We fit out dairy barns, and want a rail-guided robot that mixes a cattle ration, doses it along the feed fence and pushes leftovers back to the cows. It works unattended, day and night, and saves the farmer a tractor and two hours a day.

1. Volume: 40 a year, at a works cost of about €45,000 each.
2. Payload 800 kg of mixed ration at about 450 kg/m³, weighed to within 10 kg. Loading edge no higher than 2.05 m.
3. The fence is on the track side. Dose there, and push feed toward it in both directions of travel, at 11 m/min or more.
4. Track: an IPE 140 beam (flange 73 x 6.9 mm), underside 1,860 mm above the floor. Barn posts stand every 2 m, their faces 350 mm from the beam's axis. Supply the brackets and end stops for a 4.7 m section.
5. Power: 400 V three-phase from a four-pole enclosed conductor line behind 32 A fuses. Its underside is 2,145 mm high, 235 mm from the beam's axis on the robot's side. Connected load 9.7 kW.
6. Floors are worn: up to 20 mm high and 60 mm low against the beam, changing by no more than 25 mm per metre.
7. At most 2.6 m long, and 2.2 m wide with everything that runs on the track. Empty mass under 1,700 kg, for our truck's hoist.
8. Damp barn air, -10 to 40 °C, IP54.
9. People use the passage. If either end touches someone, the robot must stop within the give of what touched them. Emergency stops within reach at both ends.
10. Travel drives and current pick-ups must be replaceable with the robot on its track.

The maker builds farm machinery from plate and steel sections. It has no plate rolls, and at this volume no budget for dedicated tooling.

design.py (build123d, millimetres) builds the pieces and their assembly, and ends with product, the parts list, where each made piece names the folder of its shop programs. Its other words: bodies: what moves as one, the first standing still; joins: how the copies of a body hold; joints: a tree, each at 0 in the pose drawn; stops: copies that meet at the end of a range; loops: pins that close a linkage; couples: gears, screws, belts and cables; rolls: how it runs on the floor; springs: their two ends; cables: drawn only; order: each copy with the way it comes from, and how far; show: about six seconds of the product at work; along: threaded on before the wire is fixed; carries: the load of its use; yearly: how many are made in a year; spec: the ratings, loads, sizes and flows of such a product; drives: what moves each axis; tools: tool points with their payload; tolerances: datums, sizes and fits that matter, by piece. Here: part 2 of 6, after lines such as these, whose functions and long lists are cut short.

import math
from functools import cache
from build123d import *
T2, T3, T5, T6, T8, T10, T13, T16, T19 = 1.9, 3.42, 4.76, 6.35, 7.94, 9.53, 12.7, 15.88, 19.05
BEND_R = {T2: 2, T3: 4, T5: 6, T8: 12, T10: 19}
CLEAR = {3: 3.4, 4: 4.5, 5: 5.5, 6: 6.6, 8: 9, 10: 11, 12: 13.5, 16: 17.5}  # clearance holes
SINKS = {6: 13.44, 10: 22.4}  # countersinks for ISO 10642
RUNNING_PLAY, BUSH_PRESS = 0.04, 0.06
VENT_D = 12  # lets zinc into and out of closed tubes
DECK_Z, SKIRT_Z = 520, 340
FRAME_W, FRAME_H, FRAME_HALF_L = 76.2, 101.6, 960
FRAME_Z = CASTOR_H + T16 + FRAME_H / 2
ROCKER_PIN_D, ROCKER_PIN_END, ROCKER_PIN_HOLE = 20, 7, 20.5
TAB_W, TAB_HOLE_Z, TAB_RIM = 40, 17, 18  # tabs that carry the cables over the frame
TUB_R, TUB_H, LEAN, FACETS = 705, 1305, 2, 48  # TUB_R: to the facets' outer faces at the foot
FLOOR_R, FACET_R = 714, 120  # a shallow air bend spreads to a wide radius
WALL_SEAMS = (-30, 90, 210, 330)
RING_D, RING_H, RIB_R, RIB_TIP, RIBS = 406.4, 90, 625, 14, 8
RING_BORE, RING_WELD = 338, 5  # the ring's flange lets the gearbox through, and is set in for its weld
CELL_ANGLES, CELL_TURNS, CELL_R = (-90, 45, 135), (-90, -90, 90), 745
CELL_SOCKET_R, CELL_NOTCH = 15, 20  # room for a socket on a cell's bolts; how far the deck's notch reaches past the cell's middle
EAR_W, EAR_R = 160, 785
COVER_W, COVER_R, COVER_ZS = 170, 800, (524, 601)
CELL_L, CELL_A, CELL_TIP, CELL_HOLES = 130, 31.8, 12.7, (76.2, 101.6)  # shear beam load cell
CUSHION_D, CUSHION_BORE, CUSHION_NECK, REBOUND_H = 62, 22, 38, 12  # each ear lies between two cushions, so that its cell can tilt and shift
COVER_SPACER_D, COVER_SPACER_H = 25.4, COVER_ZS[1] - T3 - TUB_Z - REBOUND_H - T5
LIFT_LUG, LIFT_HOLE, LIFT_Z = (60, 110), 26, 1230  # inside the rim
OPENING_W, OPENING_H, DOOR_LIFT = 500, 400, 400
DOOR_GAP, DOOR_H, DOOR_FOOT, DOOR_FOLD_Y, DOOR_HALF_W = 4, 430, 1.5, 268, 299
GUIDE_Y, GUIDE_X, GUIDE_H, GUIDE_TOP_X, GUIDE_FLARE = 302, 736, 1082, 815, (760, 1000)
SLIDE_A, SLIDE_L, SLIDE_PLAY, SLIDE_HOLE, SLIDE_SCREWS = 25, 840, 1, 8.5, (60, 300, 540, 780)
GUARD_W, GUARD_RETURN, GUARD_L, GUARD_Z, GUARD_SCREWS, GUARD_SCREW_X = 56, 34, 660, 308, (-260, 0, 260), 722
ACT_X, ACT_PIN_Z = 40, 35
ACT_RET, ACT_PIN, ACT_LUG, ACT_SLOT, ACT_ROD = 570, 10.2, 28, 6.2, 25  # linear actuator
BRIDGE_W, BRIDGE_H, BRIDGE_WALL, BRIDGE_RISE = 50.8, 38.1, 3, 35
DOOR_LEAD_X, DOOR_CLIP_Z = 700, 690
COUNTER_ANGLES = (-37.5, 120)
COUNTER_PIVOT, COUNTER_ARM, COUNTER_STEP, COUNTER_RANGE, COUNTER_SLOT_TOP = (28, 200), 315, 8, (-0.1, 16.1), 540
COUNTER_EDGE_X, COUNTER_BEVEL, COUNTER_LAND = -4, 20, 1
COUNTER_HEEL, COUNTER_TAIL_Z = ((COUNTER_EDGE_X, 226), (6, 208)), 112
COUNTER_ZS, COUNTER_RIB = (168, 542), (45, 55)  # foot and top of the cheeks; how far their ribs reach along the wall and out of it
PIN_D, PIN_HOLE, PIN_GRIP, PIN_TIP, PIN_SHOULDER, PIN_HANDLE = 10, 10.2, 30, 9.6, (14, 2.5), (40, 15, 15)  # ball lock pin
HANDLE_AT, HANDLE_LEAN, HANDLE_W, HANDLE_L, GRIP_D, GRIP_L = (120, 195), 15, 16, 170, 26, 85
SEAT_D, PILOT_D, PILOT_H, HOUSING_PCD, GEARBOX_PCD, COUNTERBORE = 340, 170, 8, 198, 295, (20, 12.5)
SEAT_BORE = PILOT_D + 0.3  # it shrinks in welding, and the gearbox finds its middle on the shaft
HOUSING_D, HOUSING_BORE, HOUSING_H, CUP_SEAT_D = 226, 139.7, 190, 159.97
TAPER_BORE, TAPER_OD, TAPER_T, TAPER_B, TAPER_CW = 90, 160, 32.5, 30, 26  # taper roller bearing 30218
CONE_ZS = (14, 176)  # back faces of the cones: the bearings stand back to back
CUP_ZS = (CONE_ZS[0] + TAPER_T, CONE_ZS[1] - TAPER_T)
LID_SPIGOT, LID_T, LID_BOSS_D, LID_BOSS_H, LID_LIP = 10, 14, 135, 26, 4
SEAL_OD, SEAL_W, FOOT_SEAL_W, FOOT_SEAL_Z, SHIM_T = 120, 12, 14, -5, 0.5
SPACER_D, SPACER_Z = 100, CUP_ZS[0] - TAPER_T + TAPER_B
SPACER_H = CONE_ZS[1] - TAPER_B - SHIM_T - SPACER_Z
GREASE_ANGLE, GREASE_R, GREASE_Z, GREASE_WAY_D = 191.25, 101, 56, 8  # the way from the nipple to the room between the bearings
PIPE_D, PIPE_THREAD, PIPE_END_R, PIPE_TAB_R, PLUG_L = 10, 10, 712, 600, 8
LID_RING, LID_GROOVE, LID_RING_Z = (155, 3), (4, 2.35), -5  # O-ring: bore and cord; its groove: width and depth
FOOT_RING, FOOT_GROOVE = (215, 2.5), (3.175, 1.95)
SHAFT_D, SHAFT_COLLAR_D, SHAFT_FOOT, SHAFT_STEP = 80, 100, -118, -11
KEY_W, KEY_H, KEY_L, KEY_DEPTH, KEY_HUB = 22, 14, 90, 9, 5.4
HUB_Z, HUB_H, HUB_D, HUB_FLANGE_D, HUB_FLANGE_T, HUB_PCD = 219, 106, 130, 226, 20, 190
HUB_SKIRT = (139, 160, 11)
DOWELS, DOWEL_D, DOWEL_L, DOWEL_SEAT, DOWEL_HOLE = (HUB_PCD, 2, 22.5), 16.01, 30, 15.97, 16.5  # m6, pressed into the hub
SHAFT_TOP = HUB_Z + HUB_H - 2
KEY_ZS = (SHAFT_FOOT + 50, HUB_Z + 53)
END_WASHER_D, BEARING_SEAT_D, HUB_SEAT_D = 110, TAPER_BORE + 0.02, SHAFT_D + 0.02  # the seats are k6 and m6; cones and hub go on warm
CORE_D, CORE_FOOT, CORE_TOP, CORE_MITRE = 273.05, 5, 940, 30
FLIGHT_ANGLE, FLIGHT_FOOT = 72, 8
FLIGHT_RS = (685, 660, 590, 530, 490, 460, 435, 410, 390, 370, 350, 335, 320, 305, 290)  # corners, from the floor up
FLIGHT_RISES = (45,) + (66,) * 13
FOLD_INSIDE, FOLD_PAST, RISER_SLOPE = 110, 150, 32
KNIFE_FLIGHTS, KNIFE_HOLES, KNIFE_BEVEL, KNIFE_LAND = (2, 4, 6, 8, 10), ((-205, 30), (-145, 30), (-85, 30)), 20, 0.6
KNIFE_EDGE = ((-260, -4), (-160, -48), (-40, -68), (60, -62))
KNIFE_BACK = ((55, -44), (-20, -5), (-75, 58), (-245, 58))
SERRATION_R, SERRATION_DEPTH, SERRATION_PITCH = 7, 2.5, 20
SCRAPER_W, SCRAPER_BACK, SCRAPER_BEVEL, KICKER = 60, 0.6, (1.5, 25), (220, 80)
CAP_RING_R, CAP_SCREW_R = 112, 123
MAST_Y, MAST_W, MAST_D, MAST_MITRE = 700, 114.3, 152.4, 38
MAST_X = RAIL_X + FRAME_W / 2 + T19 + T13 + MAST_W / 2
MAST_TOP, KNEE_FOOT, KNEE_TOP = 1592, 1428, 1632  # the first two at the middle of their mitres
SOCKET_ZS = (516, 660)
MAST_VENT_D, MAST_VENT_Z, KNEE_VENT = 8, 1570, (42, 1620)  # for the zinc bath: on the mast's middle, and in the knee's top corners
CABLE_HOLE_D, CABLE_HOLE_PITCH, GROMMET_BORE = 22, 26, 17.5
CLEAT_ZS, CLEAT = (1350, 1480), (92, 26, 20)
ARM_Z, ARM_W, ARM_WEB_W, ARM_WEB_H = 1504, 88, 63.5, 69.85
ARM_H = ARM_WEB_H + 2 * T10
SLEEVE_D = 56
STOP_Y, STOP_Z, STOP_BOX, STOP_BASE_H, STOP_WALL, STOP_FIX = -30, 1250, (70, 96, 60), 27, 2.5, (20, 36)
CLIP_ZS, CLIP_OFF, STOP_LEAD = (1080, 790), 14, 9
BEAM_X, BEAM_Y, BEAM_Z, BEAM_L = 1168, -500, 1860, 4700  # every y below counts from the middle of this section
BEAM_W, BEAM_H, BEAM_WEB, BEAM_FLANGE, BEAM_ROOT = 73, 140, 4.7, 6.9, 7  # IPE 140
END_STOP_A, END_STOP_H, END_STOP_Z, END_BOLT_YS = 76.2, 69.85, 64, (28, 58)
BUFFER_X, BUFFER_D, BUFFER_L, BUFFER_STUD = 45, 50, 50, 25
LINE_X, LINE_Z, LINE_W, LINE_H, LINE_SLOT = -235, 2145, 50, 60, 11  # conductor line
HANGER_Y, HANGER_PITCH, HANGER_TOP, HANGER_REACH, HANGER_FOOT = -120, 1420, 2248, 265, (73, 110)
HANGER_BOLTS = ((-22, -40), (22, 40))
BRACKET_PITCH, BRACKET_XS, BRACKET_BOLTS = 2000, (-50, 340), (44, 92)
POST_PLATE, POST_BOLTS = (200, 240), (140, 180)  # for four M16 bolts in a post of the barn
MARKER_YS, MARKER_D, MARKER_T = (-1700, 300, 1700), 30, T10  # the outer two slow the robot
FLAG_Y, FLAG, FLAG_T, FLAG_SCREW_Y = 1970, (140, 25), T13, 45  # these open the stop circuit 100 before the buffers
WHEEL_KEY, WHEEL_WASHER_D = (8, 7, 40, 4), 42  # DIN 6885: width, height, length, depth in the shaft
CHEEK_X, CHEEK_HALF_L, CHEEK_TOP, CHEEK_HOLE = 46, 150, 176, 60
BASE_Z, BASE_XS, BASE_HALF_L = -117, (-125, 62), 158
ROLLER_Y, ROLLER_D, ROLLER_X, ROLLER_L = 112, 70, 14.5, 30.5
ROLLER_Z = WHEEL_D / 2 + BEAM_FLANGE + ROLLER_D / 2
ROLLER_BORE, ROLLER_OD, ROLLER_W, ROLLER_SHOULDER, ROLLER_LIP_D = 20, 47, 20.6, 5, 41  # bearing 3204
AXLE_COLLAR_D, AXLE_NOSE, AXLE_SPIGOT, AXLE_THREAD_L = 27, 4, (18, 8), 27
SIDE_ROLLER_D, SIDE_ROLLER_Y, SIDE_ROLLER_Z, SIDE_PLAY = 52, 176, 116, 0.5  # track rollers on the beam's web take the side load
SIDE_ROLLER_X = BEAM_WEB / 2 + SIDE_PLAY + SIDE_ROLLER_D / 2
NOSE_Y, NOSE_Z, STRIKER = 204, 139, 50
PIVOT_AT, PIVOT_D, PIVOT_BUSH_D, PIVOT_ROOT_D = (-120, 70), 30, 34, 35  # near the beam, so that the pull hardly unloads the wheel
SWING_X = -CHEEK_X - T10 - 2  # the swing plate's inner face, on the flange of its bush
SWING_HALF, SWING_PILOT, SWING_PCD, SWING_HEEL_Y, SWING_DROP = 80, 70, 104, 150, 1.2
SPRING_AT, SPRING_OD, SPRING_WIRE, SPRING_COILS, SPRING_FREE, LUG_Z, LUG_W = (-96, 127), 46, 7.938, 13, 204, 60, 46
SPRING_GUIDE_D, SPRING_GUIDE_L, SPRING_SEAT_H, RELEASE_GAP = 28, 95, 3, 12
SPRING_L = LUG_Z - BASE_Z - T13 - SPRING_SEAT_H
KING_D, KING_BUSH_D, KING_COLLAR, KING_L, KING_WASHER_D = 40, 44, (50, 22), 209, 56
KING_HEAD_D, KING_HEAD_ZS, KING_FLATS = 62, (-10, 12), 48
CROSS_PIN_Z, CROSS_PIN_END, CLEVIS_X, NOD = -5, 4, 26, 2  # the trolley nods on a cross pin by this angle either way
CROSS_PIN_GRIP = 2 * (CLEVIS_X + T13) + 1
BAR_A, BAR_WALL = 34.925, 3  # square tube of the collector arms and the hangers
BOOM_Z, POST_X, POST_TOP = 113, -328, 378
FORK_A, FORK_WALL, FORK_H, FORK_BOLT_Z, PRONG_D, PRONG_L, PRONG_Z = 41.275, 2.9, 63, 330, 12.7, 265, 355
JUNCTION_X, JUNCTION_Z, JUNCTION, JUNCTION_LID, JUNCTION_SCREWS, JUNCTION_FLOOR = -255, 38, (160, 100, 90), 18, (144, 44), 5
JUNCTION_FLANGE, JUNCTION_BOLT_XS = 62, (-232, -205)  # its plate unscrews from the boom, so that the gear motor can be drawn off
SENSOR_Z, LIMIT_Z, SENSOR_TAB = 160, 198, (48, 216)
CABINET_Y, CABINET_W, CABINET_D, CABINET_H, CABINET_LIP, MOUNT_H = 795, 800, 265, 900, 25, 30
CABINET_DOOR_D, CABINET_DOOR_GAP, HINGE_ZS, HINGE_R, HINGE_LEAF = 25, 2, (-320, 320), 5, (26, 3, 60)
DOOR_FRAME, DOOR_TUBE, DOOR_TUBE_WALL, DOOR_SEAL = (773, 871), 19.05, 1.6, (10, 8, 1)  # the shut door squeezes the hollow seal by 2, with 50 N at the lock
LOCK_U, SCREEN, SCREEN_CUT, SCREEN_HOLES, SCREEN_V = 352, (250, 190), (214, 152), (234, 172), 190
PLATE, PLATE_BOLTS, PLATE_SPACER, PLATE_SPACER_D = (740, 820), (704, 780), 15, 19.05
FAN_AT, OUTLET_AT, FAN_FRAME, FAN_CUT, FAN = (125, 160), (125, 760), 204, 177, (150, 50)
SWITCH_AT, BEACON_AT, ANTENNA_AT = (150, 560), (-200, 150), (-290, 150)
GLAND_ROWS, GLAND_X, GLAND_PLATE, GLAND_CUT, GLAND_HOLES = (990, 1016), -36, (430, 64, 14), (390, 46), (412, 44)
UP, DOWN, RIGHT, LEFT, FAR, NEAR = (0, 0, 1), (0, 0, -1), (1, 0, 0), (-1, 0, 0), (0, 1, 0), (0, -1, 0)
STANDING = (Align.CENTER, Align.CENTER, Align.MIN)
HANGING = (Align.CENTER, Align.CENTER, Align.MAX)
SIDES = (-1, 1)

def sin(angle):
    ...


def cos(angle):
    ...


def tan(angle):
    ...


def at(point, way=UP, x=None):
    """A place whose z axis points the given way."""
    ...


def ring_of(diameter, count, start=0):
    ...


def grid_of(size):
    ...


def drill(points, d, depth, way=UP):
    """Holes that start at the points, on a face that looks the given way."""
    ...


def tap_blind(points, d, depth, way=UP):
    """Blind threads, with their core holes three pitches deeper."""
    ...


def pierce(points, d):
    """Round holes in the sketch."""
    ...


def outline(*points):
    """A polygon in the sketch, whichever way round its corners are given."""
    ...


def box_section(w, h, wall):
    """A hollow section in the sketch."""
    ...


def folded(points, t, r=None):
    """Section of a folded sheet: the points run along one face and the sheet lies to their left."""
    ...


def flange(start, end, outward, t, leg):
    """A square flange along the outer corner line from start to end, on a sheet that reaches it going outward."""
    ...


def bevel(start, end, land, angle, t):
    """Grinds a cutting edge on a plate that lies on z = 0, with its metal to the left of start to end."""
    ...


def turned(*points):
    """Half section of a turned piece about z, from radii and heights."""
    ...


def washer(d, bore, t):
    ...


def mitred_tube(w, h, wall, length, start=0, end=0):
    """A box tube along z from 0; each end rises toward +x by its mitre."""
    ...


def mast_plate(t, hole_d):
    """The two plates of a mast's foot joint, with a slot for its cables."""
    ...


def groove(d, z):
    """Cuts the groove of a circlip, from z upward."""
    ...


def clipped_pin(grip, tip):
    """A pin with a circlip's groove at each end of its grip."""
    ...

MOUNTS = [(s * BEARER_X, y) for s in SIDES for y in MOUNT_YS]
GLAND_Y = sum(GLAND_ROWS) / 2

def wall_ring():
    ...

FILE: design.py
def on_wall(angle):
    """On a facet's outer face, at the tub floor: x points outward and z runs up the wall."""
    return Rot(0, 0, angle) * Pos(TUB_R, 0, 0) * Rot(0, LEAN, 0)


def counter_stops():
    """Pulled back, a counter knife's tail meets the wall; pushed in, its heel meets the foot of the slot. Gives the tail's x and that foot's height."""
    (x, z), (back, inward) = COUNTER_PIVOT, COUNTER_RANGE
    a, b = [(Vector(*p) - Vector(x, z)).rotate(Axis.Z, inward) + Vector(x, z) for p in COUNTER_HEEL]
    return x - (x + (z - COUNTER_TAIL_Z) * sin(back)) / cos(back), a.Y - a.X * (b.Y - a.Y) / (b.X - a.X)


COUNTER_TAIL_X, COUNTER_SLOT_FOOT = counter_stops()


def wall(k):
    """A third of the wall; the seams lie in the middle of facets."""
    start, end, gap = WALL_SEAMS[k], WALL_SEAMS[k + 1], 0.05
    with BuildPart() as shell:
        add(wall_ring())
        split(bisect_by=Plane(origin=(0, 0, 0), z_dir=(-sin(start), cos(start), 0)).offset(gap), keep=Keep.TOP)
        split(bisect_by=Plane(origin=(0, 0, 0), z_dir=(sin(end), -cos(end), 0)).offset(gap), keep=Keep.TOP)
        with Locations(*[on_wall(a) * Pos(0, 0, COUNTER_SLOT_FOOT) for a in COUNTER_ANGLES]):
            Box(4 * T5, T13 + 1.5, COUNTER_SLOT_TOP - COUNTER_SLOT_FOOT, align=STANDING, mode=Mode.SUBTRACT)
    return shell.part


def make_door_wall():
    edge = 3 * 360 / FACETS  # the opening ends in the third facet to each side
    with BuildPart() as shell:
        add(wall(0))
        with BuildSketch(Plane.XY.offset(-1)):
            x, y = (TUB_R - OPENING_W / 2 * sin(edge)) / cos(edge), OPENING_W / 2
            outline((x - 50 * cos(edge), 50 * sin(edge) - y), (x + 100 * cos(edge), -y - 100 * sin(edge)),
                    (x + 100 * cos(edge), y + 100 * sin(edge)), (x - 50 * cos(edge), y - 50 * sin(edge)))
        extrude(amount=OPENING_H + 1, mode=Mode.SUBTRACT)
    return shell.part


def make_far_wall():
    return wall(1)


def make_near_wall():
    return wall(2)


def make_tub_floor():
    """Three ears stand on the load cells; the sill carries the feed clear of the frame."""
    with BuildPart() as floor:
        with BuildSketch():
            Circle(FLOOR_R)
            with Locations(*[Rot(0, 0, a) * Pos(EAR_R - 60, 0) for a in CELL_ANGLES]):
                RectangleRounded(120, EAR_W, 10)
            with Locations((GUIDE_X - 100, 0)):
                Rectangle(200, 2 * (GUIDE_Y + T6))
            pierce([(CELL_R * cos(a), CELL_R * sin(a)) for a in CELL_ANGLES], CUSHION_NECK + 0.6)
            with Locations(*[Rot(0, 0, a) * Pos(CELL_R, CELL_HOLES[0] * sin(turn)) for a, turn in zip(CELL_ANGLES, CELL_TURNS)]):
                Circle(CELL_SOCKET_R, mode=Mode.SUBTRACT)  # over each cell's first bolt, under the cover
            pierce([(0, 0)], HOUSING_D + 20)  # room for the sealing weld
        extrude(amount=T10)
    return floor.part


def greased(r, z):
    """A point in the upright plane of the grease way."""
    return r * cos(GREASE_ANGLE), r * sin(GREASE_ANGLE), z


def bored_way(start, way, d, depth):
    """A drilled passage, with the drill's point."""
    with Locations(at(start, way)):
        Cylinder(d / 2, depth, align=HANGING, mode=Mode.SUBTRACT)
        with Locations(at((0, 0, -depth), DOWN)):
            Cone(d / 2, 0, d / 2 / tan(59), align=STANDING, mode=Mode.SUBTRACT)


def make_support_ring():
    with BuildPart() as ring:
        with BuildSketch():
            Circle(RING_D / 2)
            pierce([(0, 0)], RING_D - 2 * T10)
        extrude(amount=RING_H)
        drill([greased(RING_D / 2, RING_H - T19 / 2)], PIPE_D + 2, 2 * T10, greased(1, 0))
    return ring.part


def make_ring_flange():
    """It backs the ring where the ribs pull on it. Their welds bear 70 MPa with a full tub, and 21 either way for each kN m that tilts the auger."""
    return washer(RING_D - 2 * T10 - 0.4, RING_BORE, T19)


def make_floor_rib():
    root = RING_D / 2
    with BuildPart() as rib:
        with BuildSketch():
            outline((root, 0), (root, -RING_H), (root + 60, -RING_H), (RIB_R, -RIB_TIP), (RIB_R, 0))
        extrude(amount=T10 / 2, both=True)
    return rib.part


def make_gearbox_seat():
    """One bore takes the pilots of the bearing housing from above and of the gearbox from below."""
    with BuildPart() as seat:
        with BuildSketch():
            Circle(SEAT_D / 2)
            pierce([(0, 0)], SEAT_BORE)
            pierce(ring_of(GEARBOX_PCD, 8, 22.5), 12)
            pierce(ring_of(HOUSING_PCD, 8), CLEAR[12])
        extrude(amount=T19)
        drill([(x, y, 0) for x, y in ring_of(HOUSING_PCD, 8)], *COUNTERBORE, DOWN)
        drill([greased(SEAT_D / 2, T19 / 2)], PIPE_D, PIPE_THREAD + 3, greased(1, 0))
        bored_way(greased(SEAT_D / 2, T19 / 2), greased(1, 0), PIPE_D - 1, SEAT_D / 2 - GREASE_R)
        bored_way(greased(GREASE_R, T19), UP, GREASE_WAY_D, T19 / 2 - 1)
    return seat.part


def make_pipe_tab():
    """It hangs under the floor and carries the grease pipe."""
    with BuildPart() as tab:
        with BuildSketch():
            with Locations((0, -0.5)):
                Rectangle(TAB_W, T19 + 1)
            pierce([(0, 0)], PIPE_D + 0.5)
        extrude(amount=T5 / 2, both=True)
    return tab.part


def make_lifting_lug():
    """Three of them lift the tub with its auger and drive; x points into the tub."""
    reach, half = LIFT_LUG[0], LIFT_LUG[1] / 2
    with BuildPart() as lug:
        with BuildSketch() as flat:
            outline((0, -half), (reach, -half / 3), (reach, half / 2), (0, half))
            fillet(flat.vertices().group_by(Axis.X)[-1], 15)
            pierce([(reach / 2, 0)], LIFT_HOLE)
        extrude(amount=T10 / 2, both=True)
    return lug.part


def make_cell_cover():
    """A hood over an ear of the tub floor; the origin is on its top, at the load bolt."""
    front, back, half = COVER_R - CELL_R, FLOOR_R + 2 - CELL_R, COVER_W / 2
    height, root = COVER_ZS[1] - COVER_ZS[0], T3 + BEND_R[T3]
    with BuildPart() as cover:
        with BuildSketch():
            outline((back, root + T3 - half), (front - root - T3, root + T3 - half), (front - root - T3, half - root - T3), (back, half - root - T3))
            pierce([(0, 0)], CLEAR[12])
        extrude(amount=-T3)
        flange((front, root + T3 - half, 0), (front, half - root - T3, 0), RIGHT, T3, height)
        flange((back, -half, 0), (front - root - T3, -half, 0), NEAR, T3, height)
        flange((front - root - T3, half, 0), (back, half, 0), FAR, T3, height)
        with BuildSketch(Plane.YZ.offset(front)):
            with Locations((0, -(height + root + T3) / 2)):
                Rectangle(COVER_W, height - root - T3)
        extrude(amount=-T3)  # the front covers the edges of the sides
    return cover.part


def make_cover_spacer():
    return washer(COVER_SPACER_D, COVER_SPACER_D - 2 * T5, COVER_SPACER_H)


# ---------------------------------------------------------------- door

def door_path():
    """The door's inner face in the frame of the wall: it follows the facets and ends in two flat edges."""
    step, reach = 360 / FACETS, TUB_R + DOOR_GAP
    half = [(reach / cos(step / 2) * cos(a) - TUB_R, reach / cos(step / 2) * sin(a)) for a in (step / 2, 1.5 * step, 2.5 * step)]
    x = (reach - DOOR_FOLD_Y * sin(3 * step)) / cos(3 * step) - TUB_R
    half += [(x, DOOR_FOLD_Y), (x, DOOR_HALF_W)]
    return half[::-1] + [(x, -y) for x, y in half]


SLIDE_X = door_path()[0][0] + T5 + SLIDE_PLAY + SLIDE_A / 2


def make_door():
    with BuildPart() as door:
        extrude(Plane.XY.offset(DOOR_FOOT) * folded(door_path(), T5), amount=DOOR_H, dir=UP)
    return door.part


def make_door_lug():
    root = DOOR_GAP + T5
    with BuildPart() as lug:
        with BuildSketch():
            outline((root, ACT_PIN_Z - 30), (ACT_X + 14, ACT_PIN_Z - 16), (ACT_X + 14, ACT_PIN_Z + 10), (root, ACT_PIN_Z + 10))
            pierce([(ACT_X, ACT_PIN_Z)], ACT_PIN)
        extrude(amount=T5 / 2, both=True)
    return lug.part


def guide(way):
    """A cheek beside the door, in the frame of the tub; the screws of its slide are sunk in the face that looks that way."""
    edge = 3 * 360 / FACETS
    root = [((TUB_R + 0.1 + z * tan(LEAN) - GUIDE_Y * sin(edge)) / cos(edge), z) for z in (GUIDE_H, 0)]
    slide = [(TUB_R + SLIDE_X * cos(LEAN) + z * sin(LEAN), z * cos(LEAN) - SLIDE_X * sin(LEAN)) for z in SLIDE_SCREWS]
    with BuildPart() as cheek:
        with BuildSketch() as flat:
            outline(*root, (GUIDE_X, 0), (GUIDE_X, GUIDE_FLARE[0]), (GUIDE_TOP_X, GUIDE_FLARE[1]), (GUIDE_TOP_X, GUIDE_H))
            fillet(flat.vertices().group_by(Axis.X)[-1], 8)
            pierce([(GUARD_SCREW_X, GUARD_Z + z) for z in GUARD_SCREWS], 6)
        extrude(amount=T6 / 2, both=True)
        with Locations(*[at((x, y, way * T6 / 2), (0, 0, way)) for x, y in slide]):
            CounterSinkHole(CLEAR[6] / 2, SINKS[6] / 2, counter_sink_angle=90)
    return cheek.part


def make_near_guide():
    return guide(1)


def make_far_guide():
    with BuildPart() as cheek:
        add(guide(-1))
        drill([(DOOR_LEAD_X + CLIP_OFF, DOOR_CLIP_Z, T6 / 2)], 4, T6)
    return cheek.part


def make_door_slide():
    with BuildPart() as slide:
        Box(SLIDE_A, SLIDE_A, SLIDE_L, align=STANDING)
        drill([(0, SLIDE_A / 2, z - 5) for z in SLIDE_SCREWS], SLIDE_HOLE, SLIDE_A, FAR)
    return slide.part


def make_door_guard():
    """A yellow angle over the edge of a guide; the origin is on that edge's outer corner."""
    inner = BEND_R[T3]
    with BuildPart() as guard:
        section = folded([(inner, GUARD_RETURN - T3), (inner, 0), (inner + T3 - GUARD_W, 0)], T3)
        extrude(section, amount=GUARD_L / 2, both=True)
        drill([(GUARD_SCREW_X - GUIDE_X, 0, z) for z in GUARD_SCREWS], CLEAR[6], T3, FAR)
    return guard.part


def make_door_bridge():
    with BuildPart() as bridge:
        with BuildSketch(Plane.XZ):
            box_section(BRIDGE_W, BRIDGE_H, BRIDGE_WALL)
        extrude(amount=GUIDE_Y, both=True)
        drill([(0, s * (GUIDE_Y - 30), -BRIDGE_H / 2) for s in SIDES], CLEAR[6], BRIDGE_WALL, DOWN)
        drill([(0, 0, BRIDGE_H / 2)], CLEAR[10], BRIDGE_H)
    return bridge.part


# ---------------------------------------------------------------- counter knives

COUNTER_HOLES = [(COUNTER_PIVOT[0] + COUNTER_ARM * sin(k * COUNTER_STEP), COUNTER_PIVOT[1] + COUNTER_ARM * cos(k * COUNTER_STEP)) for k in range(3)]
HANDLE_WAY = Vector(-sin(HANDLE_LEAN), -cos(HANDLE_LEAN))
TANG = [(HANDLE_AT[0] + s * HANDLE_W / 2 * cos(HANDLE_LEAN) + out * HANDLE_WAY.X, HANDLE_AT[1] - s * HANDLE_W / 2 * sin(HANDLE_LEAN) + out * HANDLE_WAY.Y)
        for s, out in ((1, 0), (1, HANDLE_L), (-1, HANDLE_L), (-1, 0))]
COUNTER_OUTLINE = [*COUNTER_HEEL[::-1], (COUNTER_EDGE_X, 534), (70, 534), (135, 518), (135, 240), *TANG, (98, 202), (66, 176), (58, 112), (34, 62), (COUNTER_TAIL_X, COUNTER_TAIL_Z)]


def make_counter_cheek():
    with BuildPart() as cheek:
        with BuildSketch() as flat:
            outline((0, COUNTER_ZS[0]), (88, 152), (132, 235), (120, 490), (62, COUNTER_ZS[1]), (0, COUNTER_ZS[1]))
            fillet(flat.vertices().filter_by(lambda v: v.X > 1), 8)
            pierce([COUNTER_PIVOT], CLEAR[12] - 1)
            pierce(COUNTER_HOLES[:1], PIN_HOLE)
        extrude(amount=T8)
    return cheek.part


COUNTER_HALF = T13 / 2 + 0.4


def make_counter_cap():
    """It closes the pocket's top and braces both cheeks; x points out of the wall."""
    along, out = COUNTER_RIB
    with BuildPart() as cap:
        with BuildSketch():
            outline((0, -along), (10, -along), (out, -COUNTER_HALF - T8), (out, COUNTER_HALF + T8), (10, along), (0, along))
        extrude(amount=T5)
    return cap.part


def make_counter_rib():
    """It braces the foot of a cheek against the wall."""
    along, out = COUNTER_RIB[0] - COUNTER_HALF - T8, COUNTER_RIB[1]
    with BuildPart() as rib:
        with BuildSketch():
            outline((0, 0), (out, 0), (out, 6), (10, along), (0, along))
        extrude(amount=T8 / 2, both=True)
    return rib.part


def make_counter_knife():
    """Drawn pulled back; the two further holes set it into the tub to hold the feed against the auger's knives."""
    middle = Plane.XY.offset(T13 / 2)
    with BuildPart() as knife:
        with BuildSketch(middle):
            outline(*COUNTER_OUTLINE)
            pierce([COUNTER_PIVOT], CLEAR[12] - 1)
            pierce(COUNTER_HOLES, PIN_HOLE)
        extrude(amount=T13 / 2)
        bevel((COUNTER_EDGE_X, 600), (COUNTER_EDGE_X, 0), (T13 + COUNTER_LAND) / 2, COUNTER_BEVEL, T13)
        mirror(about=middle)
    return knife.part


# ---------------------------------------------------------------- auger bearing

def foot_groove():
    """The room of the O-ring that keeps the feed's juice from the housing's screws."""
    (width, depth), middle = FOOT_GROOVE, sum(FOOT_RING)
    return washer(middle + width, middle - width, depth)


def housing_ring():
    """The turned shape: a seat for a bearing from each end."""
    r, seat, bore, pilot = HOUSING_D / 2, CUP_SEAT_D / 2, HOUSING_BORE / 2, PILOT_D / 2 - 0.03
    with BuildPart() as ring:
        revolve(turned((seat + 1, -PILOT_H), (pilot - 1, -PILOT_H), (pilot, 1 - PILOT_H), (pilot, 0), (r, 0), (r, HOUSING_H - 1), (r - 1, HOUSING_H),
                       (seat + 1, HOUSING_H), (seat, HOUSING_H - 1), (seat, CUP_ZS[1]), (bore, CUP_ZS[1]), (bore, CUP_ZS[0]), (seat, CUP_ZS[0]), (seat, 1 - PILOT_H)), Axis.Z)
    return ring.part


def make_bearing_housing():
    """It is filled with grease, which the foot seal holds and the upper seal lets out. Its foot is bedded in flange sealant round the grease way."""
    r = HOUSING_D / 2
    with BuildPart() as housing:
        add(housing_ring())
        add(foot_groove(), mode=Mode.SUBTRACT)
        tap_blind([(x, y, 0) for x, y in ring_of(HOUSING_PCD, 8)], 12, 28, DOWN)
        tap_blind([(x, y, HOUSING_H) for x, y in ring_of(HOUSING_PCD, 6)], 8, 20)
        bored_way(greased(GREASE_R, 0), DOWN, GREASE_WAY_D, GREASE_Z - 1)
        drill([greased(r, GREASE_Z)], GREASE_WAY_D - 1, r - HOUSING_BORE / 2 + 1, greased(1, 0))
        drill([greased(r, GREASE_Z)], GREASE_WAY_D, PLUG_L + 3, greased(1, 0))
    return housing.part


def make_bearing_cover():
    """Its bore takes the shaft seal."""
    r, spigot, seal, lip = HOUSING_D / 2, CUP_SEAT_D / 2 - 0.03, SEAL_OD / 2, SHAFT_COLLAR_D / 2 + 2
    foot, root, low, high = -LID_SPIGOT, TAPER_OD / 2 - LID_GROOVE[1], LID_RING_Z - LID_GROOVE[0] / 2, LID_RING_Z + LID_GROOVE[0] / 2
    with BuildPart() as cover:
        revolve(turned((seal + 1, foot), (spigot - 1, foot), (spigot, foot + 1), (spigot, low), (root, low), (root, high), (spigot, high), (spigot, 0), (r, 0), (r, LID_T),
                       (LID_BOSS_D / 2, LID_T), (LID_BOSS_D / 2, LID_BOSS_H - 1), (LID_BOSS_D / 2 - 1, LID_BOSS_H), (lip, LID_BOSS_H), (lip, LID_BOSS_H - LID_LIP),
                       (seal, LID_BOSS_H - LID_LIP), (seal, foot + 1)), Axis.Z)
        drill([(x, y, LID_T) for x, y in ring_of(HOUSING_PCD, 6)], CLEAR[8], LID_T)
    return cover.part


def make_auger_shaft():
    """The hub's bolt draws hub, seal sleeve, both cones and their spacer down on its collar."""
    end, collar, seat, top = [d / 2 for d in (SHAFT_D - RUNNING_PLAY, SHAFT_COLLAR_D, BEARING_SEAT_D, HUB_SEAT_D)]
    with BuildPart() as shaft:
        revolve(turned((0, SHAFT_FOOT), (end - 1.5, SHAFT_FOOT), (end, SHAFT_FOOT + 1.5), (end, SHAFT_STEP), (collar - 1.5, SHAFT_STEP), (collar, SHAFT_STEP + 4),
                       (collar, CONE_ZS[0]), (seat, CONE_ZS[0]), (seat, CONE_ZS[1] - 4), (seat - 1, CONE_ZS[1] - 2),
                       (top, CONE_ZS[1] - 2), (top, SHAFT_TOP - 1.5), (top - 1.5, SHAFT_TOP), (0, SHAFT_TOP)), Axis.Z)
        for s in SIDES:
            with BuildSketch(Plane.YZ.offset(s * (SHAFT_D / 2 - KEY_DEPTH))):
                with Locations(*[(0, z) for z in KEY_ZS]):
                    SlotOverall(KEY_L, KEY_W, rotation=90)
            extrude(amount=s * KEY_H, mode=Mode.SUBTRACT)
        tap_blind([(0, 0, SHAFT_TOP)], 16, 36)
    return shaft.part


def make_bearing_spacer():
    """The shim on it is chosen to preload the bearings by 0.03, so that they, and not the gearbox, take the auger's tilt."""
    r, bore = SPACER_D / 2, TAPER_BORE / 2 + 0.1
    with BuildPart() as spacer:
        revolve(turned((bore + 0.5, 0), (r, 0), (r, SPACER_H), (bore, SPACER_H), (bore, 0.5)), Axis.Z)
    return spacer.part


def make_seal_sleeve():
    r, bore, height = SHAFT_COLLAR_D / 2, SHAFT_D / 2 + 0.05, HUB_Z - CONE_ZS[1]
    with BuildPart() as sleeve:
        revolve(turned((bore + 1, 0), (r, 0), (r, height - 4), (r - 1.5, height), (bore, height), (bore, 1)), Axis.Z)
    return sleeve.part


def make_auger_hub():
    """Its skirt hangs over the boss of the bearing cover as a labyrinth."""
    bore, boss, (inner, outer, deep) = SHAFT_D / 2, HUB_D / 2, HUB_SKIRT
    with BuildPart() as hub:
        revolve(turned((bore + 1, 0), (inner / 2, 0), (inner / 2, -deep), (outer / 2, -deep), (outer / 2, 0), (HUB_FLANGE_D / 2, 0), (HUB_FLANGE_D / 2, HUB_FLANGE_T),
                       (boss, HUB_FLANGE_T), (boss, HUB_H - 3), (boss - 3, HUB_H), (bore, HUB_H), (bore, 1)), Axis.Z)
        Box(2 * (bore + KEY_HUB), KEY_W, HUB_H, align=STANDING, mode=Mode.SUBTRACT)
        drill([(x, y, HUB_FLANGE_T) for x, y in ring_of(HUB_PCD, 8)], 12, HUB_FLANGE_T)
        drill([(x, y, HUB_FLANGE_T) for x, y in ring_of(*DOWELS)], DOWEL_SEAT, HUB_FLANGE_T)
    return hub.part


def make_hub_washer():
    return washer(END_WASHER_D, CLEAR[16], T13)


# ---------------------------------------------------------------- auger

def make_core_tube():
    with BuildPart() as tube:
        with BuildSketch(Plane.XY.offset(CORE_FOOT)):
            Circle(CORE_D / 2)
            pierce([(0, 0)], CORE_D - 2 * T6)
        extrude(amount=CORE_TOP + CORE_D)
        split(bisect_by=Plane(origin=(0, 0, CORE_TOP), z_dir=(-sin(CORE_MITRE), 0, cos(CORE_MITRE))), keep=Keep.BOTTOM)
    return tube.part


def make_drive_plate():
    with BuildPart() as plate:
        with BuildSketch():
            Circle(CORE_D / 2 - T6 - 0.2)
            pierce([(0, 0)], HUB_D + 0.6)
            pierce(ring_of(HUB_PCD, 8), CLEAR[12] + 0.5)
            pierce(ring_of(*DOWELS), DOWEL_HOLE)
        extrude(amount=T16)
    return plate.part


CAP_SCREWS = [(x / cos(CORE_MITRE), y) for x, y in ring_of(2 * CAP_SCREW_R, 6, 30)]


def make_cap_ring():
    with BuildPart() as ring:
        with BuildSketch():
            Ellipse(CORE_D / 2 / cos(CORE_MITRE), CORE_D / 2)
            Ellipse(CAP_RING_R / cos(CORE_MITRE), CAP_RING_R, mode=Mode.SUBTRACT)
            pierce(CAP_SCREWS, 6)
        extrude(amount=T10)
    return ring.part


def make_core_cap():
    with BuildPart() as cap:
        with BuildSketch():
            Ellipse(CORE_D / 2 / cos(CORE_MITRE), CORE_D / 2)
            pierce(CAP_SCREWS, CLEAR[6] + 0.4)
        extrude(amount=T5)
    return cap.part


def flight_corners(k):
    """A flight runs from a level edge on +x to a higher one a fifth of a turn on. One fold, from near the core
    to near the leading corner, parts a steep riser from a wide tread. Gives both corners and both ends of the fold."""
    ray, rise = Vector(cos(FLIGHT_ANGLE), sin(FLIGHT_ANGLE)), Vector(0, 0, FLIGHT_RISES[k])
    lead, trail = Vector(FLIGHT_RS[k], 0), ray * FLIGHT_RS[k + 1] + rise
    inner, past = ray * FOLD_INSIDE + rise, Vector(FLIGHT_RS[k] + FOLD_PAST, 0)
    share = (lead - past).cross(trail - lead).Z / (inner - past).cross(trail - lead).Z
    return lead, trail, inner, past + (inner - past) * share


def knife_place(k):
    """On the tread's top at its trailing corner; x runs along the outer edge."""
    _, trail, inner, outer = flight_corners(k)
    normal = (outer - inner).cross(trail - inner).normalized()
    return at(trail + normal * (T8 / 2), normal, trail - outer)


def flight(k):
    lead, trail, inner, outer = flight_corners(k)
    fold, middle_r = (outer - inner).normalized(), BEND_R[T8] + T8 / 2
    riser, tread = (lead - inner).cross(fold).normalized(), fold.cross(trail - inner).normalized()
    angle = riser.get_angle(tread)
    setback, length = middle_r * tan(angle / 2), (outer - inner).length
    gap = T8 / 2 * tan((RISER_SLOPE - tread.get_angle(Vector(UP))) / 2) + 0.07  # neighbours meet corner to corner and leave a V for the weld
    clear_r = CORE_D / 2 + setback + 3
    start = next(s for s in range(200) if math.hypot((inner + fold * s).X, (inner + fold * s).Y) > clear_r)
    with BuildPart() as plate:
        for normal, side, corner in ((riser, -1, lead), (tread, 1, trail)):
            plane = Plane(origin=inner, x_dir=fold, z_dir=normal)
            flat = lambda p: (plane.to_local_coords(p).X, plane.to_local_coords(p).Y)
            centre = Vector(0, 0, corner.Z)
            seam = normal.cross(corner - centre).normalized() * (-side * gap)
            slope = Vector(normal.X, normal.Y, (normal.Z ** 2 - 1) / normal.Z).normalized()
            with BuildSketch(plane, mode=Mode.PRIVATE) as panel:
                root = centre + (corner - centre).normalized() * (CORE_D / 2 - 8)
                outline(flat(corner + seam), flat(root + seam), (start - 60, side * (setback + T8)), (start, side * (setback + T8)), (start, side * setback), (length, side * setback))
                with Locations(*[flat(centre + slope * (s * T8 / 2 * slope.Z / normal.Z)) for s in SIDES]):
                    Ellipse((CORE_D / 2 + 0.2) / normal.Z, CORE_D / 2 + 0.2, rotation=math.degrees(math.atan2(slope.dot(plane.y_dir), slope.dot(fold))), mode=Mode.SUBTRACT)
            extrude(panel.sketch.faces().sort_by(SortBy.AREA)[-1], amount=T8 / 2, both=True)
        into_riser = fold.cross(riser)
        with BuildSketch(Plane(origin=inner + into_riser * setback, x_dir=fold, z_dir=into_riser)):
            with Locations(((start + length) / 2, 0)):
                Rectangle(length - start, T8)
        revolve(axis=Axis(inner + into_riser * setback - riser * middle_r, -fold), revolution_arc=angle)
        if k in KNIFE_FLIGHTS:
            with Locations(*[knife_place(k) * Pos(x, y) for x, y in KNIFE_HOLES]):
                Cylinder(CLEAR[10] / 2, T8, align=HANGING, mode=Mode.SUBTRACT)
    return plate.part


def make_flight_a():
    return flight(0)


def make_flight_b():
    return flight(1)


def make_flight_c():
    return flight(2)


def make_flight_d():
    return flight(3)


def make_flight_e():
    return flight(4)


def make_flight_f():
    return flight(5)


def make_flight_g():
    return flight(6)


def make_flight_h():
    return flight(7)


def make_flight_i():
    return flight(8)


def make_flight_j():
    return flight(9)


def make_flight_k():
    return flight(10)


def make_flight_l():
    return flight(11)


def make_flight_m():
    return flight(12)


def make_flight_n():
    return flight(13)


def make_auger_knife():
    with BuildPart() as knife:
        with BuildSketch():
            outline(*KNIFE_EDGE, *KNIFE_BACK)
            pierce(KNIFE_HOLES, CLEAR[10])
            for a, b in zip(KNIFE_EDGE, KNIFE_EDGE[1:]):
                start, along = Vector(*a), Vector(*b) - Vector(*a)
                count, outward = int(along.length / SERRATION_PITCH), Vector(along.Y, -along.X).normalized()
                pierce([start + along * ((n + 0.5) / count) + outward * (SERRATION_R - SERRATION_DEPTH) for n in range(count)], 2 * SERRATION_R)
        extrude(amount=T6)
        for a, b in zip(KNIFE_EDGE, KNIFE_EDGE[1:]):
            bevel(a, b, KNIFE_LAND, KNIFE_BEVEL, T6)
    return knife.part


SCRAPER_EDGE = ((CORE_D / 2 - 20, -SCRAPER_W), (FLIGHT_RS[0] + 10, -SCRAPER_W))


def make_floor_scraper():
    """It leads the lowest flight and lifts the feed off the floor."""
    with BuildPart() as scraper:
        with BuildSketch():
            outline((CORE_D / 2 - 20, -SCRAPER_W), (FLIGHT_RS[0], -SCRAPER_W), (FLIGHT_RS[0], -SCRAPER_BACK), (CORE_D / 2 - 20, -SCRAPER_BACK))
            pierce([(0, 0)], CORE_D + 0.4)
        extrude(amount=T8)
        bevel(*SCRAPER_EDGE, *SCRAPER_BEVEL, T8)
    return scraper.part


def make_kicker():
    """It throws the feed out through the door."""
    length, height = KICKER
    with BuildPart() as kicker:
        with BuildSketch() as flat:
            outline((-length, 0), (0, 0), (0, height), (-length / 3, height), (-length, 15))
            fillet(flat.vertices().group_by(Axis.Y)[-1], 10)
        extrude(amount=T8)
    return kicker.part


# ---------------------------------------------------------------- masts

STOP_SCREWS = [(s * STOP_FIX[0], s * STOP_FIX[1]) for s in SIDES]
KNEE_X = MAST_X + MAST_W
ARM_L = BEAM_X - KNEE_X - MAST_W / 2
ARM_WEB_L = ARM_L - SLEEVE_D / 2 - 0.5

def make_mast():
    """Its mitred top stays open for the cables."""
    face = -MAST_W / 2
    with BuildPart() as mast:
        add(mitred_tube(MAST_W, MAST_D, T5, MAST_TOP - SKIRT_Z, end=MAST_MITRE))
        drill([(face, 0, FRAME_Z - SKIRT_Z + k * CABLE_HOLE_PITCH) for k in (-1, 0, 1)], CABLE_HOLE_D, T5, LEFT)
        drill([(face, 0, z - SKIRT_Z) for z in CLEAT_ZS], CLEAR[6], T5, LEFT)
        drill([(face, STOP_Y - u, STOP_Z + v - SKIRT_Z) for u, v in STOP_SCREWS], 4, T5, LEFT)
        drill([(face, STOP_Y + CLIP_OFF, z - SKIRT_Z) for z in CLIP_ZS], 4, T5, LEFT)
        drill([(0, -MAST_D / 2, MAST_VENT_Z - SKIRT_Z)], MAST_VENT_D, T5, NEAR)
    return mast.part


def make_mast_foot():
    return mast_plate(T13, CLEAR[16] + 0.5)


def make_mast_doubler():
    """It wraps three sides of the mast above the foot."""
    x, y = MAST_W / 2, MAST_D / 2 + 0.2
    with BuildPart() as doubler:
        extrude(folded([(12 - x, y), (x, y), (x, -y), (12 - x, -y)], T3), amount=SOCKET_ZS[1] - SOCKET_ZS[0], dir=UP)
        drill([(0, y + T3, (SOCKET_ZS[1] - SOCKET_ZS[0]) / 2)], CLEAR[8], T3, FAR)  # vents the lap in the zinc bath
    return doubler.part


def make_knee():
    with BuildPart() as knee:
        add(mitred_tube(MAST_W, MAST_D, T5, KNEE_TOP - KNEE_FOOT, start=MAST_MITRE))
        drill([(s * KNEE_VENT[0], -MAST_D / 2, KNEE_VENT[1] - KNEE_FOOT) for s in SIDES], MAST_VENT_D, T5, NEAR)
    return knee.part


def make_knee_cap():
    with BuildPart() as cap:
        with BuildSketch():
            RectangleRounded(MAST_W - 2, MAST_D - 2, 2 * T5)
            pierce([(0, 0)], VENT_D)
        extrude(amount=T5)
    return cap.part


def make_arm_flange():
    end = SLEEVE_D / 2 + 10
    with BuildPart() as plate:
        with BuildSketch():
            outline((-ARM_L, -ARM_W / 2), (0, -end), (0, end), (-ARM_L, ARM_W / 2))
            Circle(end)
            pierce([(0, 0)], SLEEVE_D + 0.4)
        extrude(amount=T10)
    return plate.part


def make_arm_web():
    with BuildPart() as web:
        add(mitred_tube(ARM_WEB_H, ARM_WEB_W, T5, ARM_WEB_L))
        drill([(0, ARM_WEB_W / 2, 20)], VENT_D, T5, FAR)
    return web.part


def make_arm_sleeve():
    r, bore = SLEEVE_D / 2, KING_BUSH_D / 2
    with BuildPart() as sleeve:
        revolve(turned((bore + 1.5, 0), (r - 1, 0), (r, 1), (r, ARM_H - 1), (r - 1, ARM_H), (bore + 1.5, ARM_H), (bore, ARM_H - 1.5), (bore, 1.5)), Axis.Z)
    return sleeve.part


# ---------------------------------------------------------------- trolleys

BASE_TOP = BASE_Z + T13
GEAR_X = SWING_X - T13
SWING_SCREWS = ring_of(SWING_PCD, 4, 45)


def make_trolley_cheek():
    """The sketch's x runs along the beam. Its noses carry the side rollers, and its tab the limit sensor."""
    tab, top = SENSOR_TAB[0] / 2, SENSOR_TAB[1]
    side = [(CHEEK_HALF_L, BASE_TOP), (CHEEK_HALF_L, NOSE_Z), (NOSE_Y, NOSE_Z), (NOSE_Y, CHEEK_TOP), (tab, CHEEK_TOP), (tab, top)]
    with BuildPart() as cheek:
        with BuildSketch() as flat:
            outline(*side, *[(-y, z) for y, z in side[::-1]])
            fillet(flat.vertices().filter_by(lambda v: abs(v.X) < tab + 1), 12)
            fillet(flat.vertices().filter_by(lambda v: abs(v.X) == CHEEK_HALF_L and v.Y > 0), 3)
            pierce([(s * ROLLER_Y, ROLLER_Z) for s in SIDES], AXLE_SPIGOT[0])
            pierce([(0, 0)], CHEEK_HOLE)
            pierce([PIVOT_AT], PIVOT_BUSH_D)
            pierce([(0, SENSOR_Z), (0, LIMIT_Z)], 12)
        extrude(amount=T10)
    return cheek.part


def make_roller_block():
    """It holds a side roller; the origin is on that roller's axle."""
    half = NOSE_Y - SIDE_ROLLER_Y
    with BuildPart() as block:
        with BuildSketch():
            with Locations(((ROLLER_X + CHEEK_X) / 2 - SIDE_ROLLER_X, 0)):
                Rectangle(CHEEK_X - ROLLER_X, 2 * half)
            pierce([(0, 0)], AXLE_SPIGOT[0])
        extrude(amount=T10)
    return block.part


def make_striker():
    """It meets the buffer of an end stop."""
    with BuildPart() as plate:
        with BuildSketch():
            RectangleRounded(STRIKER, STRIKER, 4)
        extrude(amount=T6)
    return plate.part


WINDOW_Y = KING_HEAD_D / 2 * cos(NOD) + (KING_HEAD_ZS[1] - CROSS_PIN_Z) * sin(NOD)  # the king pin's head stops on the ends of this window


def make_clevis_lug():
    """Two stand in the base's window, one each side of the king pin's head."""
    half, foot = WINDOW_Y - 0.1, 1 - KING_COLLAR[1]
    with BuildPart() as lug:
        with BuildSketch():
            outline((-half, T13), (-half, CROSS_PIN_Z), (-half / 2, foot), (half / 2, foot), (half, CROSS_PIN_Z), (half, T13))
            pierce([(0, CROSS_PIN_Z)], ROCKER_PIN_HOLE)
        extrude(amount=T13)
    return lug.part


def make_cross_pin():
    return clipped_pin(CROSS_PIN_GRIP, CROSS_PIN_END)


def make_trolley_base():
    with BuildPart() as base:
        with BuildSketch() as flat:
            outline((BASE_XS[0], -BASE_HALF_L + 40), (BASE_XS[0] + 40, -BASE_HALF_L), (BASE_XS[1], -BASE_HALF_L), (BASE_XS[1], BASE_HALF_L), (BASE_XS[0], BASE_HALF_L))
            fillet(flat.vertices(), 6)
            Rectangle(2 * (CLEVIS_X + T13 + 0.1), 2 * WINDOW_Y, mode=Mode.SUBTRACT)
            with Locations((-CHEEK_X - T10, 0)):
                Rectangle(2 * BASE_HALF_L, ROCKER_PIN_D + 10, align=(Align.MIN, Align.CENTER), mode=Mode.SUBTRACT)  # the cross pin's way in
            pierce([SPRING_AT], 12)
        extrude(amount=T13)
    return base.part


def king_pin_blank():
    r, head, (collar_d, collar_h), (low, top) = (KING_D - RUNNING_PLAY) / 2, KING_HEAD_D / 2, KING_COLLAR, KING_HEAD_ZS
    with BuildPart() as pin:
        revolve(turned((0, -KING_L), (r - 1.5, -KING_L), (r, 3 - KING_L), (r, -collar_h), (collar_d / 2, -collar_h), (head, low), (head, top), (0, top)), Axis.Z)
    return pin.part


def make_king_pin():
    """The origin is level with the underside of the trolley's base; its ground shank is kept greased."""
    with BuildPart() as pin:
        add(king_pin_blank())
        with Locations(*[(s * (KING_FLATS + KING_D) / 2, 0, 0) for s in SIDES]):
            Box(KING_D, KING_HEAD_D, KING_HEAD_D, mode=Mode.SUBTRACT)
        drill([(KING_FLATS / 2, 0, CROSS_PIN_Z)], ROCKER_PIN_D + 3, KING_FLATS, RIGHT)  # seat of the bushes
        tap_blind([(0, 0, -KING_L)], 12, 24, DOWN)
    return pin.part


def make_king_pin_washer():
    return washer(KING_WASHER_D, CLEAR[12], T6)


def make_roller():
    r, seat, lip = ROLLER_D / 2, ROLLER_OD / 2 - 0.01, ROLLER_LIP_D / 2  # the seat is N7
    with BuildPart() as roller:
        revolve(turned((lip, 0), (r - 1, 0), (r, 1), (r, ROLLER_L - 1), (r - 1, ROLLER_L), (seat + 0.5, ROLLER_L),
                       (seat, ROLLER_L - 0.5), (seat, ROLLER_SHOULDER), (lip, ROLLER_SHOULDER)), Axis.Z)
        groove(ROLLER_OD, ROLLER_SHOULDER + ROLLER_W)
    return roller.part


AXLE_COLLAR_H = CHEEK_X - ROLLER_X - ROLLER_SHOULDER - ROLLER_W


def make_roller_axle():
    """The origin is on the cheek's inner face; the spigot points to -z."""
    r, collar, seat_end = ROLLER_BORE / 2 - 0.007, AXLE_COLLAR_D / 2, AXLE_COLLAR_H + ROLLER_W  # the seat is g6
    spigot, foot = AXLE_SPIGOT[0] / 2 - 0.03, -AXLE_SPIGOT[1]
    with BuildPart() as axle:
        revolve(turned((0, foot), (spigot - 0.5, foot), (spigot, foot + 0.5), (spigot, 0), (collar, 0), (collar, AXLE_COLLAR_H), (r, AXLE_COLLAR_H),
                       (r, seat_end + AXLE_NOSE - 0.5), (r - 0.5, seat_end + AXLE_NOSE), (0, seat_end + AXLE_NOSE)), Axis.Z)
        groove(ROLLER_BORE, seat_end)
        tap_blind([(0, 0, foot)], 12, AXLE_THREAD_L, DOWN)
    return axle.part


def make_swing_plate():
    """It carries the gear motor; its heel lands on the base when the wheel is pushed down."""
    (y, z), reach = PIVOT_AT, SWING_HEEL_Y - PIVOT_AT[0]
    heel = z + (BASE_TOP - z + reach * sin(SWING_DROP)) / cos(SWING_DROP)
    with BuildPart() as plate:
        with BuildSketch() as flat:
            outline((y - 30, z - 40), (-SWING_HALF, -SWING_HALF), (SWING_HEEL_Y, heel), (SWING_HEEL_Y, LUG_Z + 30), (SWING_HALF, SWING_HALF), (y + 70, SWING_HALF),
                    (y + 30, z + 30), (y - 30, z + 30))
            fillet(flat.vertices().filter_by(lambda v: v.X < SWING_HEEL_Y - 1 or v.Y > -1), 12)
            pierce([(0, 0)], SWING_PILOT + 0.4)
            pierce([PIVOT_AT], PIVOT_ROOT_D + 0.4)
        extrude(amount=-T13)
        with Locations(*SWING_SCREWS):
            CounterSinkHole(CLEAR[10] / 2, SINKS[10] / 2, counter_sink_angle=90)
    return plate.part


PIVOT_GRIP = -2 * SWING_X + 0.4


def make_swing_pivot():
    r, root, end = (PIVOT_D - RUNNING_PLAY) / 2, PIVOT_ROOT_D / 2, PIVOT_GRIP + 6
    with BuildPart() as pivot:
        revolve(turned((0, -T13 - 6), (root, -T13 - 6), (root, 0), (r, 0), (r, end - 1), (r - 1, end), (0, end)), Axis.Z)
        groove(PIVOT_D, PIVOT_GRIP)
    return pivot.part


def make_spring_lug():
    """The release bolt stands clear in its slot; screwed down, it draws the wheel off the beam."""
    with BuildPart() as lug:
        with BuildSketch() as flat:
            outline((-26, -LUG_W / 2), (GEAR_X - SPRING_AT[0], -LUG_W / 2), (GEAR_X - SPRING_AT[0], LUG_W / 2), (-26, LUG_W / 2))
            fillet(flat.vertices().group_by(Axis.X)[0], 10)
            SlotCenterToCenter(4, CLEAR[12], rotation=90, mode=Mode.SUBTRACT)
        extrude(amount=T13)
    return lug.part


def make_pressure_spring():
    return washer(SPRING_OD, SPRING_OD - 2 * SPRING_WIRE, SPRING_L)


def make_spring_guide():
    """The spring stands on its flange, and the release bolt centres it."""
    bore, r, rim = CLEAR[12] / 2, SPRING_GUIDE_D / 2, SPRING_OD / 2
    with BuildPart() as guide_tube:
        revolve(turned((bore, 0), (rim, 0), (rim, SPRING_SEAT_H), (r, SPRING_SEAT_H), (r, SPRING_GUIDE_L - 3), (r - 2, SPRING_GUIDE_L), (bore, SPRING_GUIDE_L)), Axis.Z)
    return guide_tube.part


def make_wheel_washer():
    return washer(WHEEL_WASHER_D, CLEAR[10], T5)


BOOM_L = -CHEEK_X - T10 - POST_X


def make_collector_boom():
    """Along z from the cheek; its +x side lies underneath. The heads of the junction plate's screws pass through its top."""
    with BuildPart() as boom:
        add(mitred_tube(BAR_A, BAR_A, BAR_WALL, BOOM_L, end=45))
        drill([(BAR_A / 2, 0, 20)], 10, BAR_WALL, RIGHT)
        drill([(BAR_A / 2, 0, -CHEEK_X - T10 - x) for x in JUNCTION_BOLT_XS], CLEAR[6], BAR_WALL, RIGHT)
        drill([(-BAR_A / 2, 0, -CHEEK_X - T10 - x) for x in JUNCTION_BOLT_XS], 11, BAR_WALL, LEFT)
    return boom.part


def make_junction_plate():
    """It hangs under the boom by its flange; the origin is behind the middle of the box."""
    top = BOOM_Z - BAR_A / 2 - JUNCTION_Z
    with BuildPart() as plate:
        extrude(Plane.YZ * folded([(top, -JUNCTION_FLANGE), (top, 0), (-JUNCTION_SCREWS[1] / 2 - 14, 0)], T5), amount=JUNCTION[0] / 2, both=True)
        drill([(x, y, 0) for x, y in grid_of(JUNCTION_SCREWS)], 5, T5)
        drill([(0, top, JUNCTION_X - x) for x in JUNCTION_BOLT_XS], 6, T5, FAR)
    return plate.part


def make_collector_post():
    with BuildPart() as post:
        add(mitred_tube(BAR_A, BAR_A, BAR_WALL, POST_TOP - BOOM_Z, start=45))
        drill([(BAR_A / 2, 0, FORK_BOLT_Z - BOOM_Z)], CLEAR[8], BAR_A, RIGHT)
    return post.part


def make_fork_sleeve():
    with BuildPart() as sleeve:
        add(mitred_tube(FORK_A, FORK_A, FORK_WALL, FORK_H))
        drill([(FORK_A / 2, 0, FORK_BOLT_Z - POST_TOP + FORK_H)], CLEAR[8], FORK_A, RIGHT)
    return sleeve.part


def make_fork_prong():
    with BuildPart() as prong:
        Cylinder(PRONG_D / 2, PRONG_L, align=STANDING)
    return prong.part


# ---------------------------------------------------------------- track fittings

HANGER_ARM_Z = HANGER_TOP - BAR_A / 2
BEAM_TOP = BEAM_Z + BEAM_H


def make_hanger_foot():
    with BuildPart() as foot:
        with BuildSketch():
            RectangleRounded(*HANGER_FOOT, 6)
            pierce(HANGER_BOLTS, CLEAR[8])
            pierce([(0, 0)], VENT_D)
        extrude(amount=T6)
    return foot.part


def make_hanger_upright():
    return mitred_tube(BAR_A, BAR_A, BAR_WALL, HANGER_ARM_Z - BEAM_TOP - T6, end=45)


def make_hanger_arm():
    """Along z from the upright; its +x side lies underneath."""
    with BuildPart() as arm:
        add(mitred_tube(BAR_A, BAR_A, BAR_WALL, HANGER_REACH, start=45))
        drill([(BAR_A / 2, 0, -LINE_X)], CLEAR[8], BAR_A, RIGHT)
    return arm.part


def make_end_stop():
    with BuildPart() as angle:
        with BuildSketch():
            outline((0, 0), (END_STOP_A, 0), (END_STOP_A, T13), (T13, T13), (T13, END_STOP_A), (0, END_STOP_A))
        extrude(amount=END_STOP_H / 2, both=True)
        drill([(T13, y, 0) for y in END_BOLT_YS], CLEAR[10], T13, RIGHT)
        drill([(BUFFER_X - BEAM_WEB / 2, 0, 0)], CLEAR[8], T13, NEAR)
    return angle.part


def make_track_marker():
    return washer(MARKER_D, 6, MARKER_T)


def make_limit_flag():
    with BuildPart() as flag:
        with BuildSketch():
            RectangleRounded(*FLAG, 4)
            pierce([(s * FLAG_SCREW_Y, 0) for s in SIDES], 6)
        extrude(amount=FLAG_T)
    return flag.part


def make_bracket_arm():
    """It lies across the beam's top and reaches to a post of the barn."""
    with BuildPart() as arm:
        with BuildSketch(Plane.YZ.offset(BRACKET_XS[0])):
            box_section(FRAME_W, FRAME_H, T5)
        extrude(amount=BRACKET_XS[1] - BRACKET_XS[0])
    return arm.part


def make_post_plate():
    with BuildPart() as plate:
        with BuildSketch():
            RectangleRounded(*POST_PLATE, 10)
            pierce(grid_of(POST_BOLTS), CLEAR[16])
            pierce([(0, 0)], 2 * VENT_D)
        extrude(amount=T10)
    return plate.part


def make_bracket_clamp():
    """Four threaded rods draw it and the beam against the arm; slackened, they let the beam be set sideways."""
    with BuildPart() as clamp:
        with BuildSketch():
            RectangleRounded(BEAM_W, BRACKET_BOLTS[1] + 30, 6)
            pierce(grid_of(BRACKET_BOLTS), CLEAR[10])
        extrude(amount=T10)
    return clamp.part


# ---------------------------------------------------------------- cabinet

def make_cabinet_shell():
    x, lip = CABINET_W / 2, CABINET_W / 2 - CABINET_LIP
    with BuildPart() as shell:
        section = folded([(-lip, CABINET_D), (-x, CABINET_D), (-x, 0), (x, 0), (x, CABINET_D), (lip, CABINET_D)], T2)
        extrude(Plane.XY.offset(T3) * section, amount=CABINET_H - 2 * T3, dir=UP)
        drill([(-x, *SWITCH_AT)], 22.5, T2, LEFT)
        with Locations((-x, *FAN_AT), (x, *OUTLET_AT)):
            Box(4 * T2, FAN_CUT, FAN_CUT, mode=Mode.SUBTRACT)
    return shell.part


def cabinet_end():
    """Floor or roof, with the lip that the door seals on; the reliefs beside it are welded shut with the seams."""
    lip = CABINET_W / 2 - CABINET_LIP - 0.3
    with BuildPart() as end:
        with BuildSketch():
            with Locations((0, CABINET_D / 2)):
                RectangleRounded(CABINET_W, CABINET_D, 4)
            with Locations((0, CABINET_D)):
                Rectangle(2 * (lip + 4), 2 * (BEND_R[T3] + 2 * T3), mode=Mode.SUBTRACT)
        extrude(amount=T3)
        flange((-lip, CABINET_D, 0), (lip, CABINET_D, 0), FAR, T3, CABINET_LIP)
    return end.part


def make_cabinet_floor():
    with BuildPart() as floor:
        add(cabinet_end())
        drill([(x, y - CABINET_Y, T3) for x, y in MOUNTS], CLEAR[8] + 1, T3)
        drill([(GLAND_X + x, GLAND_Y - CABINET_Y + y, T3) for x, y in grid_of(GLAND_HOLES)], CLEAR[5], T3)
        with BuildSketch():
            with Locations((GLAND_X, GLAND_Y - CABINET_Y)):
                RectangleRounded(*GLAND_CUT, 6)
        extrude(amount=T3, mode=Mode.SUBTRACT)
    return floor.part


def make_cabinet_roof():
    """Drawn upside down."""
    with BuildPart() as roof:
        add(cabinet_end())
        drill([(-BEACON_AT[0], BEACON_AT[1], T3)], 22.5, T3)
        drill([(-ANTENNA_AT[0], ANTENNA_AT[1], T3)], 12.5, T3)
    return roof.part


def make_cabinet_door():
    """A pan; the origin is in the middle of its outer face."""
    x, y, root = CABINET_W / 2, CABINET_H / 2, BEND_R[T2] + 2 * T2
    with BuildPart() as door:
        with BuildSketch():
            Rectangle(2 * (x - root), 2 * (y - root))
            with Locations((0, SCREEN_V)):
                RectangleRounded(*SCREEN_CUT, 3, mode=Mode.SUBTRACT)
            pierce([(u, SCREEN_V + v) for u, v in grid_of(SCREEN_HOLES)], CLEAR[4])
            pierce([(LOCK_U, 0)], 22.5)
        extrude(amount=-T2)
        for s in SIDES:
            flange((s * x, s * (root - y), 0), (s * x, s * (y - root), 0), (s, 0, 0), T2, CABINET_DOOR_D)
            flange((s * (x - root), s * y, 0), (s * (root - x), s * y, 0), (0, s, 0), T2, CABINET_DOOR_D)
    return door.part


def make_door_frame_rail():
    """The frame stiffens the door and carries its seal."""
    return mitred_tube(DOOR_TUBE, DOOR_TUBE, DOOR_TUBE_WALL, DOOR_FRAME[0], 45, -45)


def make_door_frame_upright():
    return mitred_tube(DOOR_TUBE, DOOR_TUBE, DOOR_TUBE_WALL, DOOR_FRAME[1], 45, -45)


def make_plate_spacer():
    return washer(PLATE_SPACER_D, 8, PLATE_SPACER)
